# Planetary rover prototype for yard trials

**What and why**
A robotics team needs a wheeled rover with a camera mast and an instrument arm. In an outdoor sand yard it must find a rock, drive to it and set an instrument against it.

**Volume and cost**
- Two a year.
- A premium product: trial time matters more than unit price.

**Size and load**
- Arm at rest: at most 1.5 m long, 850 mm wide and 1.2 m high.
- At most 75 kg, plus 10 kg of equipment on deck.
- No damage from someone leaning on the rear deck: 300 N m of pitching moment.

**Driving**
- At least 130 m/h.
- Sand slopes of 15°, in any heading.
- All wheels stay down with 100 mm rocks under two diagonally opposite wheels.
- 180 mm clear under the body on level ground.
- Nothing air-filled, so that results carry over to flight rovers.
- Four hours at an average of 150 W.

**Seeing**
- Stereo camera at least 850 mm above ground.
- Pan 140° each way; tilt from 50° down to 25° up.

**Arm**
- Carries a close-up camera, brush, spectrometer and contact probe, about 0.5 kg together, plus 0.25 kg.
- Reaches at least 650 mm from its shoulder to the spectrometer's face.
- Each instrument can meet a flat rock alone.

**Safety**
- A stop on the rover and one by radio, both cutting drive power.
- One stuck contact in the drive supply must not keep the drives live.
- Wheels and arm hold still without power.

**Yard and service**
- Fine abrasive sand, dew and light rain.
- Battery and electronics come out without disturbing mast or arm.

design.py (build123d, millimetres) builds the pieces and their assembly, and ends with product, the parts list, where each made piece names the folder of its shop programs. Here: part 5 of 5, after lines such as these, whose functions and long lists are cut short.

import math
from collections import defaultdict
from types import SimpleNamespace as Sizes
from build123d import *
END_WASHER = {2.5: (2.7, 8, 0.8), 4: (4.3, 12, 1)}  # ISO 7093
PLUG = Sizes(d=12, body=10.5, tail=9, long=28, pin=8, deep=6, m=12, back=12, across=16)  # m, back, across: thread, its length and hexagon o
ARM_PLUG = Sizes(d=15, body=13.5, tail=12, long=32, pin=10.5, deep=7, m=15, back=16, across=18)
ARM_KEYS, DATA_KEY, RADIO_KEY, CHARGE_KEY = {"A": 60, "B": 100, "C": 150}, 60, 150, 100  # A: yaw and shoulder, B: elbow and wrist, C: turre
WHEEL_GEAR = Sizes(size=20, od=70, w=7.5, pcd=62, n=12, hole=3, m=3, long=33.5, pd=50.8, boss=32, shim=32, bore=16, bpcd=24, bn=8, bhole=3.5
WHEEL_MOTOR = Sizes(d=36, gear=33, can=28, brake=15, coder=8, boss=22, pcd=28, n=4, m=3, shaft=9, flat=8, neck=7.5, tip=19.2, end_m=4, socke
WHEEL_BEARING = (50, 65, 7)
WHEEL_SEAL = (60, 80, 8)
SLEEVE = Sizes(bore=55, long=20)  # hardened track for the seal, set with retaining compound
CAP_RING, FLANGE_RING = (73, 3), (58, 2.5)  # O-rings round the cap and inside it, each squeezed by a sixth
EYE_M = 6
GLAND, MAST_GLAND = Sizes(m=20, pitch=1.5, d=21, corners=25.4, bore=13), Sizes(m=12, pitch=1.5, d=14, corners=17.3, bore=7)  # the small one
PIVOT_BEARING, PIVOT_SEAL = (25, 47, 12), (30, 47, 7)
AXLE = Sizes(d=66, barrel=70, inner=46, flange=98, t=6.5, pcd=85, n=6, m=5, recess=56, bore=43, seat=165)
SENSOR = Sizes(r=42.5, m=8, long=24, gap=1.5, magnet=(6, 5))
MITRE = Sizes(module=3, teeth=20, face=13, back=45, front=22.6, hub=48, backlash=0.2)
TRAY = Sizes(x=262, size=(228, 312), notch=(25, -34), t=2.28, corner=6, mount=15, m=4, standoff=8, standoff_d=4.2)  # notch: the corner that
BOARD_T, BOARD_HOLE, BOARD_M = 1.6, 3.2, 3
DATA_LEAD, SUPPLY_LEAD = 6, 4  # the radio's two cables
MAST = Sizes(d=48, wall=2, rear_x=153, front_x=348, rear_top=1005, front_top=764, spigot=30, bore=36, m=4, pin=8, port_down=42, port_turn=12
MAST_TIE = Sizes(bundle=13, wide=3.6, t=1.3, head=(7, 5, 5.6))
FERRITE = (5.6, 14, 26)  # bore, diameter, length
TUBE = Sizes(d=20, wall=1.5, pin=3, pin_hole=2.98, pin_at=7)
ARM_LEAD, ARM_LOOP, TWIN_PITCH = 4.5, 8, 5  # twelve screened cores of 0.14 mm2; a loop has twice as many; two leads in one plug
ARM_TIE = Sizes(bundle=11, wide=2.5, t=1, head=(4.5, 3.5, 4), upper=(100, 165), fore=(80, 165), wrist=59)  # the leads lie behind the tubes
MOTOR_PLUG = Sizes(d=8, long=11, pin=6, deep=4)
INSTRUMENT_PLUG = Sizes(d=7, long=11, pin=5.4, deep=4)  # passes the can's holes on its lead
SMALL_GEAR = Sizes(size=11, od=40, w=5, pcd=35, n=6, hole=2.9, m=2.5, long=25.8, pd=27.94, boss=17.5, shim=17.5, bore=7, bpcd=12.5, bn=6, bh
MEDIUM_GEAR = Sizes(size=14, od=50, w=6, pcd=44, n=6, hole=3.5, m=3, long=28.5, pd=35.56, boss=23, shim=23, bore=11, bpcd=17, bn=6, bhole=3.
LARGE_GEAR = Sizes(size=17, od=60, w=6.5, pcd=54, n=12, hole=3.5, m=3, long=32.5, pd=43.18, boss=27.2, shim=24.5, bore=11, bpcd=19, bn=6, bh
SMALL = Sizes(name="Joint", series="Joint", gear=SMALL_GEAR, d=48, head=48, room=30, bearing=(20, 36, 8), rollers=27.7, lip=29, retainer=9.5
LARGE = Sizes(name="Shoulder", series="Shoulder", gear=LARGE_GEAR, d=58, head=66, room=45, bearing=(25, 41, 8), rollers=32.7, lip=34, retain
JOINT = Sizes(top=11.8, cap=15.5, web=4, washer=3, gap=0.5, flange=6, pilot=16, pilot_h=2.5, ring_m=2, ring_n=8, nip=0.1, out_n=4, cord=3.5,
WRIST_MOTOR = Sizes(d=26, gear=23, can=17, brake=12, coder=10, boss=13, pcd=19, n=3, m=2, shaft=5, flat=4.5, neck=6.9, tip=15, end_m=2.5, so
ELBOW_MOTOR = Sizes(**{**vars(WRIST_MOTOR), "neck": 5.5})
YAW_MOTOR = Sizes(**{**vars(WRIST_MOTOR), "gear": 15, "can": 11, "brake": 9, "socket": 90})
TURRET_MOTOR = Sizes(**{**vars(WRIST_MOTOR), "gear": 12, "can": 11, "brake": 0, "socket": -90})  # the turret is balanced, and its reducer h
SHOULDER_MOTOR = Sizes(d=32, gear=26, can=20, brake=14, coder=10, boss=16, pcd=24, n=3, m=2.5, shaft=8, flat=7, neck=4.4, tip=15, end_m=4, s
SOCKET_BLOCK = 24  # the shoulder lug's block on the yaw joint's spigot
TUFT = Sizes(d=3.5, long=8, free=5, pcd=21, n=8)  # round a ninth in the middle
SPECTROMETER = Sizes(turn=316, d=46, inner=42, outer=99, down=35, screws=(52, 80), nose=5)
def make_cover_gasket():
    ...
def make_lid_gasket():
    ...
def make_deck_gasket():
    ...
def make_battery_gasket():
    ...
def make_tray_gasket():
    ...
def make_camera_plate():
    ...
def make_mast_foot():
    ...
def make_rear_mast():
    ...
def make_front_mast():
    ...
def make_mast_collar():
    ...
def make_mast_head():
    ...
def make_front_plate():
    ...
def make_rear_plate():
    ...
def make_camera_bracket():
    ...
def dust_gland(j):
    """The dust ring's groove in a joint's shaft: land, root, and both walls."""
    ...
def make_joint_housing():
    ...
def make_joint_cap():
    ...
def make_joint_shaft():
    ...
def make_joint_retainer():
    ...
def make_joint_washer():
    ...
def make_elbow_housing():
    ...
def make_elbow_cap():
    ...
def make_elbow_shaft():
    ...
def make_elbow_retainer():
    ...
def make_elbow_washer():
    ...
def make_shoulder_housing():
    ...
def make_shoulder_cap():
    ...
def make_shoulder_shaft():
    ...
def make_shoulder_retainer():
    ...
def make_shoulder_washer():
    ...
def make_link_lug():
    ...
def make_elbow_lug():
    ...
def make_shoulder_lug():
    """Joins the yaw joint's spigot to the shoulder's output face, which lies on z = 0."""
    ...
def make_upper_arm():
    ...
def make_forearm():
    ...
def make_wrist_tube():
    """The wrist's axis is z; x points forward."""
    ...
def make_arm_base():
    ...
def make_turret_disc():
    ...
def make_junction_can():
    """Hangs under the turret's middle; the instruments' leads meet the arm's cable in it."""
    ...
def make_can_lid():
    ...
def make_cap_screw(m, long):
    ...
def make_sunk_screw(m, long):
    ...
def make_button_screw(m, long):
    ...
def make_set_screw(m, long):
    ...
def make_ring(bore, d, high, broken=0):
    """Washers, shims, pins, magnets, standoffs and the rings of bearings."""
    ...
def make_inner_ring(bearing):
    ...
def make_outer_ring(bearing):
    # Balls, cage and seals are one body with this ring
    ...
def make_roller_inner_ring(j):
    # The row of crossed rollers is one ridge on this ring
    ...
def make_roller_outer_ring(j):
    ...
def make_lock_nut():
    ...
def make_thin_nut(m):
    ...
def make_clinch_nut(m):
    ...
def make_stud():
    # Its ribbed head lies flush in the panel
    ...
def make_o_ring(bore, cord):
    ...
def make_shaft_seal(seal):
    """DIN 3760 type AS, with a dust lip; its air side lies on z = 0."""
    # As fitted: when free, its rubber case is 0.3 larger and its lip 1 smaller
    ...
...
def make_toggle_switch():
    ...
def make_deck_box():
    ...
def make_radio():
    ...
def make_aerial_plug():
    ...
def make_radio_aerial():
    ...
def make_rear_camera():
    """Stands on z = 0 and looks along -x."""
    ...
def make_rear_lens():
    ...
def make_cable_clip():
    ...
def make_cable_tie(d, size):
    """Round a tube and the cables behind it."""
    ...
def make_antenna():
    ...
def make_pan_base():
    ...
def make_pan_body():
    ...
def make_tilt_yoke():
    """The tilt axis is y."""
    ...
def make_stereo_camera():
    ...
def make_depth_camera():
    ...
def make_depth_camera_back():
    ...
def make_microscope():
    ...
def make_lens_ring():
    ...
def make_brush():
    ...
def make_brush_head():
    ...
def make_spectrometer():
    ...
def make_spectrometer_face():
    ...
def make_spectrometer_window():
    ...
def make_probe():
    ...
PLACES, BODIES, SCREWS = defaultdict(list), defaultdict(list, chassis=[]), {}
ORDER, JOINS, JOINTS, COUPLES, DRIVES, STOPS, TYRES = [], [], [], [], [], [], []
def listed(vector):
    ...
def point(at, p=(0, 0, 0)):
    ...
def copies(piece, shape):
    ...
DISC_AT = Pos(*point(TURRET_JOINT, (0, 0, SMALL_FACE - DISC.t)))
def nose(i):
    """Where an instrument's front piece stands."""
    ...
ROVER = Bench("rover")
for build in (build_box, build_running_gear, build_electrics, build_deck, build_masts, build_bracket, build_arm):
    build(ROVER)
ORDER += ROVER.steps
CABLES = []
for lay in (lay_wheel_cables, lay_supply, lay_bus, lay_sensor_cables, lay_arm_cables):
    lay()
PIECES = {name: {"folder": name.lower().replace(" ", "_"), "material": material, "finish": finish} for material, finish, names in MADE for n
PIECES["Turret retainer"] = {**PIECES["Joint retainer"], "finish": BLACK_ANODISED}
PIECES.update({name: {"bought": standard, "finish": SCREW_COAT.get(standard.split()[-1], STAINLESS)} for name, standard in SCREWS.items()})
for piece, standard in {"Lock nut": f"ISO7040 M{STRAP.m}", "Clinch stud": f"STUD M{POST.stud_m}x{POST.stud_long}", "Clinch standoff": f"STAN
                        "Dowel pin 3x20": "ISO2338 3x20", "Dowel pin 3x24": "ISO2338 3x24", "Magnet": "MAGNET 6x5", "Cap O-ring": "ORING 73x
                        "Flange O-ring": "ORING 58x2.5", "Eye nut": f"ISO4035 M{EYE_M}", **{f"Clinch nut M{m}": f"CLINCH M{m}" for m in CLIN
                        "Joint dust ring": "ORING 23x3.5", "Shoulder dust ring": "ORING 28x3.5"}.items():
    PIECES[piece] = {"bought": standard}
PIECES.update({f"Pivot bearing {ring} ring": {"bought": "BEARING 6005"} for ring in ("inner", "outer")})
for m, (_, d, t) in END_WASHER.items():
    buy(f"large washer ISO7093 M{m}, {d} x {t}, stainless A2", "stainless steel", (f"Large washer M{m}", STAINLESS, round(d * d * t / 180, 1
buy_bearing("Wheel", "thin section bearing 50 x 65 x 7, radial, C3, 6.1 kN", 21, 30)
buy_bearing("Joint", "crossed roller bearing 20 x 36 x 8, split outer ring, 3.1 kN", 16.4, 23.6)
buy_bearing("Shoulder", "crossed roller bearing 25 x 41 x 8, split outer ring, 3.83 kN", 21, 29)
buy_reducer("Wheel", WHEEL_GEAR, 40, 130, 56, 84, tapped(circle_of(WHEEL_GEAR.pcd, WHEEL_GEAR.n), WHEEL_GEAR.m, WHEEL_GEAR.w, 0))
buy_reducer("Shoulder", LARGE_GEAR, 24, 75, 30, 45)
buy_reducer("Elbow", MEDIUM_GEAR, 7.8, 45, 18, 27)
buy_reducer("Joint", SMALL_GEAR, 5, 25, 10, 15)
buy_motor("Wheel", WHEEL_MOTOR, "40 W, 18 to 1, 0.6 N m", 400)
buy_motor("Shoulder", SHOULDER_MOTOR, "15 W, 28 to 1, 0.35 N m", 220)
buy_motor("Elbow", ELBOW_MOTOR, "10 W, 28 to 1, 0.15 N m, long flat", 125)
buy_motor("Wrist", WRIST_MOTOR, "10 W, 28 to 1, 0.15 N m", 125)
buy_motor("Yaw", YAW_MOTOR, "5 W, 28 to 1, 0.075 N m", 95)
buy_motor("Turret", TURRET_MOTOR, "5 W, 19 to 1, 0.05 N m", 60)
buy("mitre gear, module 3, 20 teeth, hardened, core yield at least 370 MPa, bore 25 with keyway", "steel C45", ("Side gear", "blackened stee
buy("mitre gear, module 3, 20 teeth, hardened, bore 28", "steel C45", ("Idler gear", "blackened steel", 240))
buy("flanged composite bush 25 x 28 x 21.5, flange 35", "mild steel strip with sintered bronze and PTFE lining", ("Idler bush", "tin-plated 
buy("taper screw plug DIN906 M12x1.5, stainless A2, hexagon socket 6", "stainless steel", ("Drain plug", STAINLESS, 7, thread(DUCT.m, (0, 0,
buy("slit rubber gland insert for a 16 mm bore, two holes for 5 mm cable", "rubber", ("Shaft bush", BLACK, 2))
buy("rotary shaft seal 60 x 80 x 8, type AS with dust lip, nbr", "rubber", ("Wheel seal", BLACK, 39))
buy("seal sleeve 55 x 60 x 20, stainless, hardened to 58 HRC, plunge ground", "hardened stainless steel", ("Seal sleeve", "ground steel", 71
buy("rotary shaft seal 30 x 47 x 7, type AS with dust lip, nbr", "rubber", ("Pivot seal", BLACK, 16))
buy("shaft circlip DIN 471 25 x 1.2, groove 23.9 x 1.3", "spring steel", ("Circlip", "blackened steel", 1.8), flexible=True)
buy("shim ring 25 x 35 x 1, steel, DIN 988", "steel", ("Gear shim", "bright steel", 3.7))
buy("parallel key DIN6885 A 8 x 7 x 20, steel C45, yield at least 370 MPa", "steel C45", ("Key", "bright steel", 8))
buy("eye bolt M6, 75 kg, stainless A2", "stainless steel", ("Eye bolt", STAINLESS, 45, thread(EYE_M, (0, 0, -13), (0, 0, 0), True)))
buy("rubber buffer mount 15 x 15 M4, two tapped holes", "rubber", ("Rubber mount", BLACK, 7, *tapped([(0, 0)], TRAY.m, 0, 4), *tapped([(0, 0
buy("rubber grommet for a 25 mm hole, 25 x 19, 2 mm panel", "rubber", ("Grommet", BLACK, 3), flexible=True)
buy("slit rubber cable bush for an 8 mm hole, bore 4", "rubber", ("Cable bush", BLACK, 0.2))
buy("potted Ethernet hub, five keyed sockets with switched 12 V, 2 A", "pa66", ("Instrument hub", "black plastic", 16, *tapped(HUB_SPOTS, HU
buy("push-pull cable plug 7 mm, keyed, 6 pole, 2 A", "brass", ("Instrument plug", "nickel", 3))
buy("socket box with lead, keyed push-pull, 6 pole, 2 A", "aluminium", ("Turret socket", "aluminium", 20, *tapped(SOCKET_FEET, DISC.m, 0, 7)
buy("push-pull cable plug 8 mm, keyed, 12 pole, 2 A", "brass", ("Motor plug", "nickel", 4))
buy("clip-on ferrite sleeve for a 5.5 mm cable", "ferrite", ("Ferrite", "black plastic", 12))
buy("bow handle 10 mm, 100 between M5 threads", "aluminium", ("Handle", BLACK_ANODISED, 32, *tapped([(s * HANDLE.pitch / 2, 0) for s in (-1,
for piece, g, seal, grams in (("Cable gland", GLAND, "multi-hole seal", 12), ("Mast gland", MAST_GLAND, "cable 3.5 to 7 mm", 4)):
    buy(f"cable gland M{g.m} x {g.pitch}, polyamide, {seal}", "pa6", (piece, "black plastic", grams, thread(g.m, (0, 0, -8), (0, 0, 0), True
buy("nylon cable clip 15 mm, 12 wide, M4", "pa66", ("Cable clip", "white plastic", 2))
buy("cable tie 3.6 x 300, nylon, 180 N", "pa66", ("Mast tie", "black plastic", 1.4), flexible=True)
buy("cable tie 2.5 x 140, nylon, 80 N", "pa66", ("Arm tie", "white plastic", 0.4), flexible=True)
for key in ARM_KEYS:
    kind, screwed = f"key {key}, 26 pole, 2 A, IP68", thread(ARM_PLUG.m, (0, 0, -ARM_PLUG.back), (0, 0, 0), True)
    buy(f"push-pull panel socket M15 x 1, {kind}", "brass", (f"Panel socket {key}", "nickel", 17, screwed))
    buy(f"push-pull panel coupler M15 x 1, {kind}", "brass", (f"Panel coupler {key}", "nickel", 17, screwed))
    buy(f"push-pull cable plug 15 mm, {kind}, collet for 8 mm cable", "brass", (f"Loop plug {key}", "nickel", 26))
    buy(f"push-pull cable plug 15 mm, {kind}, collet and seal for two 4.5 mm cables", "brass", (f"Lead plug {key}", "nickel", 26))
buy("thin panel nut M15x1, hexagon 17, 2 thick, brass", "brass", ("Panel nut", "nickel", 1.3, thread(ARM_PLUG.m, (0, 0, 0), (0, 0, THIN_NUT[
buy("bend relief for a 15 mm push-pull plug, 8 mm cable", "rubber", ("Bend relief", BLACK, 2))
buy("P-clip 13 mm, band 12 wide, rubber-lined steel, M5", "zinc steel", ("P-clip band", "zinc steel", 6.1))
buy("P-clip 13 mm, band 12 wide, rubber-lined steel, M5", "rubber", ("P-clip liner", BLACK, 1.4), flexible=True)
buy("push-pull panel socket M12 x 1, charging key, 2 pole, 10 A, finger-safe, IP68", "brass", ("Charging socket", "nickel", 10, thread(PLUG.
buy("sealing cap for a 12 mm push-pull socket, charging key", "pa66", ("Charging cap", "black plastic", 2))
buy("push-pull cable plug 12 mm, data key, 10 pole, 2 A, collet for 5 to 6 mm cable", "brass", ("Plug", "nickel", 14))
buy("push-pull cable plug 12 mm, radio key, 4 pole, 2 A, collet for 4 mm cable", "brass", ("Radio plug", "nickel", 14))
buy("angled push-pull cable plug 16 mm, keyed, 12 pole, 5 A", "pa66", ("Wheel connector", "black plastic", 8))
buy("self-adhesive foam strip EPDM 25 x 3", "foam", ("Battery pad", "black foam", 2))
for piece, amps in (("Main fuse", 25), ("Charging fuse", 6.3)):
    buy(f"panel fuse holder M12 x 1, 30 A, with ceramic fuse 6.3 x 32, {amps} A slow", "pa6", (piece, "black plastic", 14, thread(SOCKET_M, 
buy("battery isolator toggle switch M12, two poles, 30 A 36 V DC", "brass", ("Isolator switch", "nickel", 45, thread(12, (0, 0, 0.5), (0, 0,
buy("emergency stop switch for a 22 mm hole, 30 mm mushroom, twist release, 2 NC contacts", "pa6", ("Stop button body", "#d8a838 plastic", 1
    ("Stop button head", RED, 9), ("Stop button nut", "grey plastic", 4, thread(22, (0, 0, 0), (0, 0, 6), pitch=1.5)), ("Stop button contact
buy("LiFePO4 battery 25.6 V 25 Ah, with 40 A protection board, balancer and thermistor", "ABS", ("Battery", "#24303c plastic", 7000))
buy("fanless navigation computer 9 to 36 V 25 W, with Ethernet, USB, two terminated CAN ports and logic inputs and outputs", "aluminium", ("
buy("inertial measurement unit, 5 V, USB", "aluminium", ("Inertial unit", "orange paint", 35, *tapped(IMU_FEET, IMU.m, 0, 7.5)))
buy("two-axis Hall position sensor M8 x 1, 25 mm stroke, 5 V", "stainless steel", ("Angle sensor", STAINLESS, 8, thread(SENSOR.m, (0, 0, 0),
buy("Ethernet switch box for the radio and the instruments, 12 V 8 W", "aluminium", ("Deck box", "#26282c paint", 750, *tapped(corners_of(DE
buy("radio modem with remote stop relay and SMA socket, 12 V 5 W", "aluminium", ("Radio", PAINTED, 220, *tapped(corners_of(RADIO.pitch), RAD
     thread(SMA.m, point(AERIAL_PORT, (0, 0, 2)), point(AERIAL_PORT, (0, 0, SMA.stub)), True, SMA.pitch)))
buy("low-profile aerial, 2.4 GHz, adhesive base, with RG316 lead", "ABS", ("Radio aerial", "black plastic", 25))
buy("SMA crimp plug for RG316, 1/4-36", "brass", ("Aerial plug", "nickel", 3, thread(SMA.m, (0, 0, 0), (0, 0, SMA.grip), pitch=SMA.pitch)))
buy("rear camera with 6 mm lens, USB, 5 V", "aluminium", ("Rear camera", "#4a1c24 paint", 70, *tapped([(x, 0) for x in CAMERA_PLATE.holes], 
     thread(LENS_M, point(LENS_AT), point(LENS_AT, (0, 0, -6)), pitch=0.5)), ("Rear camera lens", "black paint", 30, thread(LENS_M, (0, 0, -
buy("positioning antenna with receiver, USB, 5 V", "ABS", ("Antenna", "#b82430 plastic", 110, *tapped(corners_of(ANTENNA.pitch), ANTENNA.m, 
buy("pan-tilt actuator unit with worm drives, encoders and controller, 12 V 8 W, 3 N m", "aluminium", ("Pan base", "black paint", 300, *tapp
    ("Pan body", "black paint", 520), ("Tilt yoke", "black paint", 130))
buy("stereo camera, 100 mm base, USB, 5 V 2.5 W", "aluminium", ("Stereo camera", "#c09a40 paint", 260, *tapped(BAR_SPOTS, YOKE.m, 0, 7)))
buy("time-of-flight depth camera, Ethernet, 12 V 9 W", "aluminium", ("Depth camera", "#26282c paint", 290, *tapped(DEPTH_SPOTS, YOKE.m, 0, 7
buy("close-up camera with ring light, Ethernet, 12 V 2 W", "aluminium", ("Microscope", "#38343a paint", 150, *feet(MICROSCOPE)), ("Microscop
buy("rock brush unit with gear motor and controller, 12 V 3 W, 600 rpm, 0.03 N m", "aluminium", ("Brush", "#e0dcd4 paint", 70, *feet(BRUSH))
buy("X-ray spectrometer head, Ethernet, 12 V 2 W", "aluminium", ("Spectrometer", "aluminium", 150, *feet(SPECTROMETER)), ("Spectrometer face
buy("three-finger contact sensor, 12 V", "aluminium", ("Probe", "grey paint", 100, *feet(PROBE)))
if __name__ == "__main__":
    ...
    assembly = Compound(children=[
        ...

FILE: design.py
        *copies("Camera plate", make_camera_plate()),  # Camera plate
        *copies("Mast foot", make_mast_foot()),  # Mast foot
        *copies("Rear mast", make_rear_mast()),  # Rear mast
        *copies("Front mast", make_front_mast()),  # Front mast
        *copies("Mast collar", make_mast_collar()),  # Mast collar
        *copies("Mast head", make_mast_head()),  # Mast head
        *copies("Front plate", make_front_plate()),  # Front plate
        *copies("Rear plate", make_rear_plate()),  # Rear plate
        *copies("Camera bracket", make_camera_bracket()),  # Camera bracket
        *copies("Joint housing", make_joint_housing()),  # Joint housing
        *copies("Joint cap", make_joint_cap()),  # Joint cap
        *copies("Joint shaft", make_joint_shaft()),  # Joint shaft
        *copies("Joint retainer", make_joint_retainer()),  # Joint retainer
        *copies("Turret retainer", make_joint_retainer()),  # Turret retainer
        *copies("Joint washer", make_joint_washer()),  # Joint washer
        *copies("Elbow housing", make_elbow_housing()),  # Elbow housing
        *copies("Elbow cap", make_elbow_cap()),  # Elbow cap
        *copies("Elbow shaft", make_elbow_shaft()),  # Elbow shaft
        *copies("Elbow retainer", make_elbow_retainer()),  # Elbow retainer
        *copies("Elbow washer", make_elbow_washer()),  # Elbow washer
        *copies("Shoulder housing", make_shoulder_housing()),  # Shoulder housing
        *copies("Shoulder cap", make_shoulder_cap()),  # Shoulder cap
        *copies("Shoulder shaft", make_shoulder_shaft()),  # Shoulder shaft
        *copies("Shoulder retainer", make_shoulder_retainer()),  # Shoulder retainer
        *copies("Shoulder washer", make_shoulder_washer()),  # Shoulder washer
        *copies("Link lug", make_link_lug()),  # Link lug
        *copies("Elbow lug", make_elbow_lug()),  # Elbow lug
        *copies("Shoulder lug", make_shoulder_lug()),  # Shoulder lug
        *copies("Upper arm", make_upper_arm()),  # Upper arm
        *copies("Forearm", make_forearm()),  # Forearm
        *copies("Wrist tube", make_wrist_tube()),  # Wrist tube
        *copies("Arm base", make_arm_base()),  # Arm base
        *copies("Turret disc", make_turret_disc()),  # Turret disc
        *copies("Junction can", make_junction_can()),  # Junction can
        *copies("Can lid", make_can_lid()),  # Can lid
        *copies("Deck gasket", make_deck_gasket()),  # Deck gasket
        *copies("Battery gasket", make_battery_gasket()),  # Battery gasket
        *copies("Tray gasket", make_tray_gasket()),  # Tray gasket
        *copies("Cover gasket", make_cover_gasket()),  # Cover gasket
        *copies("Lid gasket", make_lid_gasket()),  # Lid gasket
        *copies("Stop button body", make_stop_body()),  # Stop button body
        *copies("Stop button head", make_stop_head()),  # Stop button head
        *copies("Stop button nut", make_stop_nut()),  # Stop button nut
        *copies("Stop button contacts", make_stop_contacts()),  # Stop button contacts
        *copies("Isolator switch", make_toggle_switch()),  # Isolator switch
        *copies("Isolator nut", make_thin_nut(12)),  # Isolator nut
        *copies("Main fuse", make_fuse_holder()),  # Main fuse
        *copies("Charging fuse", make_fuse_holder()),  # Charging fuse
        *copies("Charging socket", make_socket(PLUG, CHARGE_KEY)),  # Charging socket
        *copies("Charging cap", make_charging_cap()),  # Charging cap
        *copies("Panel socket A", make_socket(ARM_PLUG, ARM_KEYS["A"])),  # Panel socket A
        *copies("Panel socket B", make_socket(ARM_PLUG, ARM_KEYS["B"])),  # Panel socket B
        *copies("Panel socket C", make_socket(ARM_PLUG, ARM_KEYS["C"])),  # Panel socket C
        *copies("Panel coupler A", make_socket(ARM_PLUG, ARM_KEYS["A"], True)),  # Panel coupler A
        *copies("Panel coupler B", make_socket(ARM_PLUG, ARM_KEYS["B"], True)),  # Panel coupler B
        *copies("Panel coupler C", make_socket(ARM_PLUG, ARM_KEYS["C"], True)),  # Panel coupler C
        *copies("Loop plug A", make_plug(ARM_PLUG, ARM_KEYS["A"], ARM_LOOP)),  # Loop plug A
        *copies("Loop plug B", make_plug(ARM_PLUG, ARM_KEYS["B"], ARM_LOOP)),  # Loop plug B
        *copies("Loop plug C", make_plug(ARM_PLUG, ARM_KEYS["C"], ARM_LOOP)),  # Loop plug C
        *copies("Lead plug A", make_plug(ARM_PLUG, ARM_KEYS["A"], ARM_LEAD, 2)),  # Lead plug A
        *copies("Lead plug B", make_plug(ARM_PLUG, ARM_KEYS["B"], ARM_LEAD, 2)),  # Lead plug B
        *copies("Lead plug C", make_plug(ARM_PLUG, ARM_KEYS["C"], ARM_LEAD, 2)),  # Lead plug C
        *copies("Bend relief", make_bend_relief()),  # Bend relief
        *copies("P-clip band", make_p_clip_band()),  # P-clip band
        *copies("P-clip liner", make_p_clip_liner()),  # P-clip liner
        *copies("Plug", make_plug(PLUG, DATA_KEY, DATA_LEAD)),  # Plug
        *copies("Radio plug", make_plug(PLUG, RADIO_KEY, SUPPLY_LEAD)),  # Radio plug
        *copies("Aerial plug", make_aerial_plug()),  # Aerial plug
        *copies("Idler gear", make_mitre_gear(False)),  # Idler gear
        *copies("Idler bush", make_idler_bush()),  # Idler bush
        *copies("Shaft bush", make_shaft_bush()),  # Shaft bush
        *copies("Drain plug", make_drain_plug()),  # Drain plug
        *copies("Pivot bearing inner ring", make_inner_ring(PIVOT_BEARING)),  # Pivot bearing inner ring
        *copies("Pivot bearing outer ring", make_outer_ring(PIVOT_BEARING)),  # Pivot bearing outer ring
        *copies("Pivot seal", make_shaft_seal(PIVOT_SEAL)),  # Pivot seal
        *copies("Gear shim", make_ring(PIVOT_BEARING[0], 35, AXLE.inner - MITRE.back)),  # Gear shim
        *copies("Key", make_key()),  # Key
        *copies("Side gear", make_mitre_gear(True)),  # Side gear
        *copies("Circlip", make_circlip()),  # Circlip
        *copies("Angle sensor", make_angle_sensor()),  # Angle sensor
        *copies("Magnet", make_ring(0, *SENSOR.magnet)),  # Magnet
        *copies("Wheel connector", make_wheel_connector()),  # Wheel connector
        *copies("Wheel bearing inner ring", make_inner_ring(WHEEL_BEARING)),  # Wheel bearing inner ring
        *copies("Wheel bearing outer ring", make_outer_ring(WHEEL_BEARING)),  # Wheel bearing outer ring
        *copies("Wheel seal", make_shaft_seal(WHEEL_SEAL)),  # Wheel seal
        *copies("Seal sleeve", make_ring(SLEEVE.bore, WHEEL_SEAL[0], SLEEVE.long, 0.5)),  # Seal sleeve
        *copies("Wheel motor", make_gear_motor(WHEEL_MOTOR)),  # Wheel motor
        *copies("Wheel motor shaft", make_motor_shaft(WHEEL_MOTOR)),  # Wheel motor shaft
        *copies("Wheel friction shim", make_friction_shim(WHEEL_GEAR)),  # Wheel friction shim
        *copies("Wheel flexspline", make_flexspline(WHEEL_GEAR)),  # Wheel flexspline
        *copies("Flange O-ring", make_o_ring(*FLANGE_RING)),  # Flange O-ring
        *copies("Cap O-ring", make_o_ring(*CAP_RING)),  # Cap O-ring
        *copies("Wheel circular spline", make_circular_spline(WHEEL_GEAR)),  # Wheel circular spline
        *copies("Wheel wave generator", make_wave_generator(WHEEL_GEAR, WHEEL_MOTOR)),  # Wheel wave generator
        *copies("Large washer M4", make_ring(*END_WASHER[4])),  # Large washer M4
        *copies("Clinch stud", make_stud()),  # Clinch stud
        *copies("Clinch nut M3", make_clinch_nut(3)),  # Clinch nut M3
        *copies("Clinch nut M4", make_clinch_nut(4)),  # Clinch nut M4
        *copies("Clinch nut M5", make_clinch_nut(5)),  # Clinch nut M5
        *copies("Grommet", make_grommet()),  # Grommet
        *copies("Battery", make_battery()),  # Battery
        *copies("Battery pad", make_battery_pad()),  # Battery pad
        *copies("Handle", make_handle()),  # Handle
        *copies("Lock nut", make_lock_nut()),  # Lock nut
        *copies("Clinch standoff", make_ring(BOARD_M, TRAY.standoff_d, TRAY.standoff)),  # Clinch standoff
        *copies("Inertial unit", make_inertial_unit()),  # Inertial unit
        *copies("Rubber mount", make_rubber_mount()),  # Rubber mount
        *copies("Computer", make_computer()),  # Computer
        *copies("Rear camera", make_rear_camera()),  # Rear camera
        *copies("Rear camera lens", make_rear_lens()),  # Rear camera lens
        *copies("Deck box", make_deck_box()),  # Deck box
        *copies("Radio", make_radio()),  # Radio
        *copies("Radio aerial", make_radio_aerial()),  # Radio aerial
        *copies("Cable gland", make_gland(GLAND)),  # Cable gland
        *copies("Mast gland", make_gland(MAST_GLAND)),  # Mast gland
        *copies("Cable clip", make_cable_clip()),  # Cable clip
        *copies("Eye bolt", make_eye_bolt()),  # Eye bolt
        *copies("Eye nut", make_thin_nut(EYE_M)),  # Eye nut
        *copies("Panel nut", make_thin_nut(ARM_PLUG.m)),  # Panel nut
        *copies("Antenna", make_antenna()),  # Antenna
        *copies("Cable bush", make_cable_bush()),  # Cable bush
        *copies("Mast tie", make_cable_tie(MAST.d, MAST_TIE)),  # Mast tie
        *copies("Arm tie", make_cable_tie(TUBE.d, ARM_TIE)),  # Arm tie
        *copies("Ferrite", make_ring(*FERRITE, 1.5)),  # Ferrite
        *copies("Depth camera", make_depth_camera()),  # Depth camera
        *copies("Depth camera back", make_depth_camera_back()),  # Depth camera back
        *copies("Pan base", make_pan_base()),  # Pan base
        *copies("Pan body", make_pan_body()),  # Pan body
        *copies("Tilt yoke", make_tilt_yoke()),  # Tilt yoke
        *copies("Stereo camera", make_stereo_camera()),  # Stereo camera
        *copies("Yaw motor", make_gear_motor(YAW_MOTOR)),  # Yaw motor
        *copies("Yaw motor shaft", make_motor_shaft(YAW_MOTOR)),  # Yaw motor shaft
        *copies("Joint wave generator", make_wave_generator(SMALL_GEAR, WRIST_MOTOR)),  # Joint wave generator
        *copies("Large washer M2.5", make_ring(*END_WASHER[2.5])),  # Large washer M2.5
        *copies("Joint dust ring", make_o_ring(dust_gland(SMALL)[1], JOINT.cord)),  # Joint dust ring
        *copies("Joint bearing inner ring", make_roller_inner_ring(SMALL)),  # Joint bearing inner ring
        *copies("Joint bearing outer ring", make_roller_outer_ring(SMALL)),  # Joint bearing outer ring
        *copies("Joint friction shim", make_friction_shim(SMALL_GEAR)),  # Joint friction shim
        *copies("Joint flexspline", make_flexspline(SMALL_GEAR)),  # Joint flexspline
        *copies("Joint circular spline", make_circular_spline(SMALL_GEAR)),  # Joint circular spline
        *copies("Shoulder motor", make_gear_motor(SHOULDER_MOTOR)),  # Shoulder motor
        *copies("Shoulder motor shaft", make_motor_shaft(SHOULDER_MOTOR)),  # Shoulder motor shaft
        *copies("Shoulder wave generator", make_wave_generator(LARGE_GEAR, SHOULDER_MOTOR)),  # Shoulder wave generator
        *copies("Shoulder dust ring", make_o_ring(dust_gland(LARGE)[1], JOINT.cord)),  # Shoulder dust ring
        *copies("Shoulder bearing inner ring", make_roller_inner_ring(LARGE)),  # Shoulder bearing inner ring
        *copies("Shoulder bearing outer ring", make_roller_outer_ring(LARGE)),  # Shoulder bearing outer ring
        *copies("Shoulder friction shim", make_friction_shim(LARGE_GEAR)),  # Shoulder friction shim
        *copies("Shoulder flexspline", make_flexspline(LARGE_GEAR)),  # Shoulder flexspline
        *copies("Shoulder circular spline", make_circular_spline(LARGE_GEAR)),  # Shoulder circular spline
        *copies("Elbow motor", make_gear_motor(ELBOW_MOTOR)),  # Elbow motor
        *copies("Elbow motor shaft", make_motor_shaft(ELBOW_MOTOR)),  # Elbow motor shaft
        *copies("Elbow wave generator", make_wave_generator(MEDIUM_GEAR, ELBOW_MOTOR)),  # Elbow wave generator
        *copies("Elbow friction shim", make_friction_shim(MEDIUM_GEAR)),  # Elbow friction shim
        *copies("Elbow flexspline", make_flexspline(MEDIUM_GEAR)),  # Elbow flexspline
        *copies("Elbow circular spline", make_circular_spline(MEDIUM_GEAR)),  # Elbow circular spline
        *copies("Wrist motor", make_gear_motor(WRIST_MOTOR)),  # Wrist motor
        *copies("Wrist motor shaft", make_motor_shaft(WRIST_MOTOR)),  # Wrist motor shaft
        *copies("Turret motor", make_gear_motor(TURRET_MOTOR)),  # Turret motor
        *copies("Turret motor shaft", make_motor_shaft(TURRET_MOTOR)),  # Turret motor shaft
        *copies("Motor plug", make_small_plug(MOTOR_PLUG)),  # Motor plug
        *copies("Instrument plug", make_small_plug(INSTRUMENT_PLUG)),  # Instrument plug
        *copies("Dowel pin 3x24", make_ring(0, TUBE.pin, SOCKET_BLOCK, 0.3)),  # Dowel pin 3x24
        *copies("Dowel pin 3x20", make_ring(0, TUBE.pin, TUBE.d, 0.3)),  # Dowel pin 3x20
        *copies("Microscope", make_microscope()),  # Microscope
        *copies("Brush", make_brush()),  # Brush
        *copies("Brush head", make_brush_head()),  # Brush head
        *copies("Brush tuft", make_ring(0, TUFT.d, TUFT.long)),  # Brush tuft
        *copies("Spectrometer", make_spectrometer()),  # Spectrometer
        *copies("Probe", make_probe()),  # Probe
        *copies("Microscope lens ring", make_lens_ring()),  # Microscope lens ring
        *copies("Spectrometer face", make_spectrometer_face()),  # Spectrometer face
        *copies("Spectrometer window", make_spectrometer_window()),  # Spectrometer window
        *copies("Turret socket", make_turret_socket()),  # Turret socket
        *copies("Instrument hub", make_instrument_hub()),  # Instrument hub
        *copies("Button screw M3x6", make_button_screw(3, 6)),  # Button screw M3x6
        *copies("Button screw M3x8", make_button_screw(3, 8)),  # Button screw M3x8
        *copies("Button screw M3x10", make_button_screw(3, 10)),  # Button screw M3x10
        *copies("Button screw M4x6", make_button_screw(4, 6)),  # Button screw M4x6
        *copies("Button screw M4x8", make_button_screw(4, 8)),  # Button screw M4x8
        *copies("Button screw M4x10", make_button_screw(4, 10)),  # Button screw M4x10
        *copies("Button screw M4x12", make_button_screw(4, 12)),  # Button screw M4x12
        *copies("Button screw M4x16", make_button_screw(4, 16)),  # Button screw M4x16
        *copies("Button screw M5x8", make_button_screw(5, 8)),  # Button screw M5x8
        *copies("Button screw M5x14", make_button_screw(5, 14)),  # Button screw M5x14
        *copies("Button screw M5x16", make_button_screw(5, 16)),  # Button screw M5x16
        *copies("Cap screw M2.5x8", make_cap_screw(2.5, 8)),  # Cap screw M2.5x8
        *copies("Cap screw M3x6", make_cap_screw(3, 6)),  # Cap screw M3x6
        *copies("Cap screw M3x10", make_cap_screw(3, 10)),  # Cap screw M3x10
        *copies("Cap screw M4x8", make_cap_screw(4, 8)),  # Cap screw M4x8
        *copies("Cap screw M4x10", make_cap_screw(4, 10)),  # Cap screw M4x10
        *copies("Cap screw M4x16", make_cap_screw(4, 16)),  # Cap screw M4x16
        *copies("Cap screw M4x20", make_cap_screw(4, 20)),  # Cap screw M4x20
        *copies("Cap screw M4x50", make_cap_screw(4, 50)),  # Cap screw M4x50
        *copies("Cap screw M5x12", make_cap_screw(5, 12)),  # Cap screw M5x12
        *copies("Cap screw M6x12", make_cap_screw(6, 12)),  # Cap screw M6x12
        *copies("Cap screw M6x16", make_cap_screw(6, 16)),  # Cap screw M6x16

        *copies("Cap screw M6x20", make_cap_screw(6, 20)),  # Cap screw M6x20
        *copies("Cap screw M6x30", make_cap_screw(6, 30)),  # Cap screw M6x30
        *copies("Drive screw M2x10", make_cap_screw(2, 10)),  # Drive screw M2x10
        *copies("Drive screw M2.5x20", make_cap_screw(2.5, 20)),  # Drive screw M2.5x20
        *copies("Drive screw M3x12", make_cap_screw(3, 12)),  # Drive screw M3x12
        *copies("Drive screw M3x14", make_cap_screw(3, 14)),  # Drive screw M3x14
        *copies("Drive screw M3x16", make_cap_screw(3, 16)),  # Drive screw M3x16
        *copies("Drive screw M3x20", make_cap_screw(3, 20)),  # Drive screw M3x20
        *copies("Drive screw M4x12", make_cap_screw(4, 12)),  # Drive screw M4x12
        *copies("Set screw M6x10", make_set_screw(6, 10)),  # Set screw M6x10
        *copies("Sunk drive screw M2x12", make_sunk_screw(2, 12)),  # Sunk drive screw M2x12
        *copies("Sunk drive screw M2x14", make_sunk_screw(2, 14)),  # Sunk drive screw M2x14
        *copies("Sunk drive screw M3x10", make_sunk_screw(3, 10)),  # Sunk drive screw M3x10
        *copies("Sunk screw M2x8", make_sunk_screw(2, 8)),  # Sunk screw M2x8
        *copies("Sunk screw M2.5x8", make_sunk_screw(2.5, 8)),  # Sunk screw M2.5x8
        *copies("Sunk screw M3x12", make_sunk_screw(3, 12)),  # Sunk screw M3x12
        *copies("Sunk screw M4x12", make_sunk_screw(4, 12)),  # Sunk screw M4x12
        *copies("Sunk screw M4x20", make_sunk_screw(4, 20)),  # Sunk screw M4x20
        *copies("Sunk screw M5x16", make_sunk_screw(5, 16)),  # Sunk screw M5x16
    ])

    product = {
        "name": "Four-wheeled planetary rover with camera mast and instrument arm",
        "yearly": 2,
        "pieces": PIECES,
        "bodies": dict(BODIES),
        "joins": JOINS,
        "joints": JOINTS,
        "stops": STOPS,
        "couples": COUPLES,
        "drives": DRIVES,
        "rolls": {"along": [1, 0, 0], "wheels": TYRES},  # each wheel has its own drive, and it steers by skidding
        "tools": [{"on": "Spectrometer face-1", "at": listed(point(DISC_AT * nose(SPECTROMETER), (0, 0, SPECTROMETER.nose))), "payload_kg": 0.25}],  # with the head's own 1 kg and the turret's drive, over 1.5 kg
        "carries": [{"on": ["Deck-1"], "newtons": 100}],
        # Supply: battery 25.6 V 25 Ah > fuse 25 A > isolator > power board, whose plus pole takes the red lead. Charging: capped rear socket with a key of its own > fuse 6.3 A > the battery's protection board, 5 A.
        #   Drive rail, battery voltage, 15 A with everything at its rating, through two 30 A relays in series. Both coils hang on the stop loop (both contacts of the stop button and
        #     the radio's stop relay), and each on a transistor of the watchdog. After a stop the rail stays off until a start pulse, which closes the first relay.
        #     For that pulse's 0.15 s a relay of its own, fed from between the two, precharges the rail through 4.7 ohm and a 1 A fuse; then the second closes. Either main relay cuts
        #     the rail alone, the first one even with the precharge contact stuck. The computer tries both at every start: a rail that stays live with the second open shows a stuck contact there or in the precharge relay.
        #     Nine branches, each with its fuse (wheels 5 A, arm 2 A), feed nine servo boards. A link in each motor's plug sets the board's limit to that joint's peak torque: wheels 4.43 A,
        #     shoulder 1.43, elbow 1.09, wrist and yaw 0.61; without a link it is the turret's 0.34. The board reads the winding's thermistor,
        #     and feeds the brake through 0.5 A and the absolute encoder through 0.25 A; each of the encoder's two pairs has a TVS array at the socket. Without the rail the spring brakes close.
        #     Boards 1 to 4: wheel motors, by the black cables through the rockers. Boards 5 to 9: yaw, shoulder, elbow, wrist, turret, by the grey loops A, B and C and the arm's leads.
        #     12 V B, 3 A (1.3 used), made from the drive rail, so that every stop cuts it: pan-tilt unit (mast cable, fuse 1.5 A), brush and instruments (sixth lead of the arm, fuse 1.5 A).
        #   Battery voltage, always on, fuse 3 A on the power board: computer.
        #   12 V A, 3 A (1.9 used), always on: radio (fuse 1 A), and through the computer's sockets the deck box and the depth camera (fuse 2 A).
        #   5 V from the computer: inertial unit, rocker sensors, stereo and rear cameras, antenna.
        # Data: one CAN line through the servo boards and a second to the pan-tilt unit, each terminated at both ends; Ethernet from the deck box to the radio and up the arm's sixth lead;
        #   coax from the radio to its aerial.
        "cables": CABLES,
        "order": ORDER,
        "show": [
            {"move": {"roll": 300, "mast pan": 50, "mast tilt": -10}, "seconds": 1.5},
            {"move": {"mast pan": -30, "mast tilt": -45, "arm yaw": -45, "shoulder": 20, "elbow": 20, "wrist": -40}, "seconds": 1.3},
            {"move": {"mast pan": -15, "arm yaw": 10, "shoulder": -50, "elbow": 45, "wrist": 5, "turret": 98}, "seconds": 1.4},
            {"move": {"brush": 1440}, "seconds": 0.6, "steady": True},
            {"move": {"turret": 44}, "seconds": 0.5},
            {"move": {"turret": 144}, "seconds": 0.7},
            {"move": {"mast pan": 0, "mast tilt": 0, "arm yaw": 0, "shoulder": 0, "elbow": 0, "wrist": 0, "turret": 0}, "seconds": 1.3},
        ],
        "spec": {"grams": 60000, "volts": 25.6, "watts": 150, "run_hours": 4},
    }
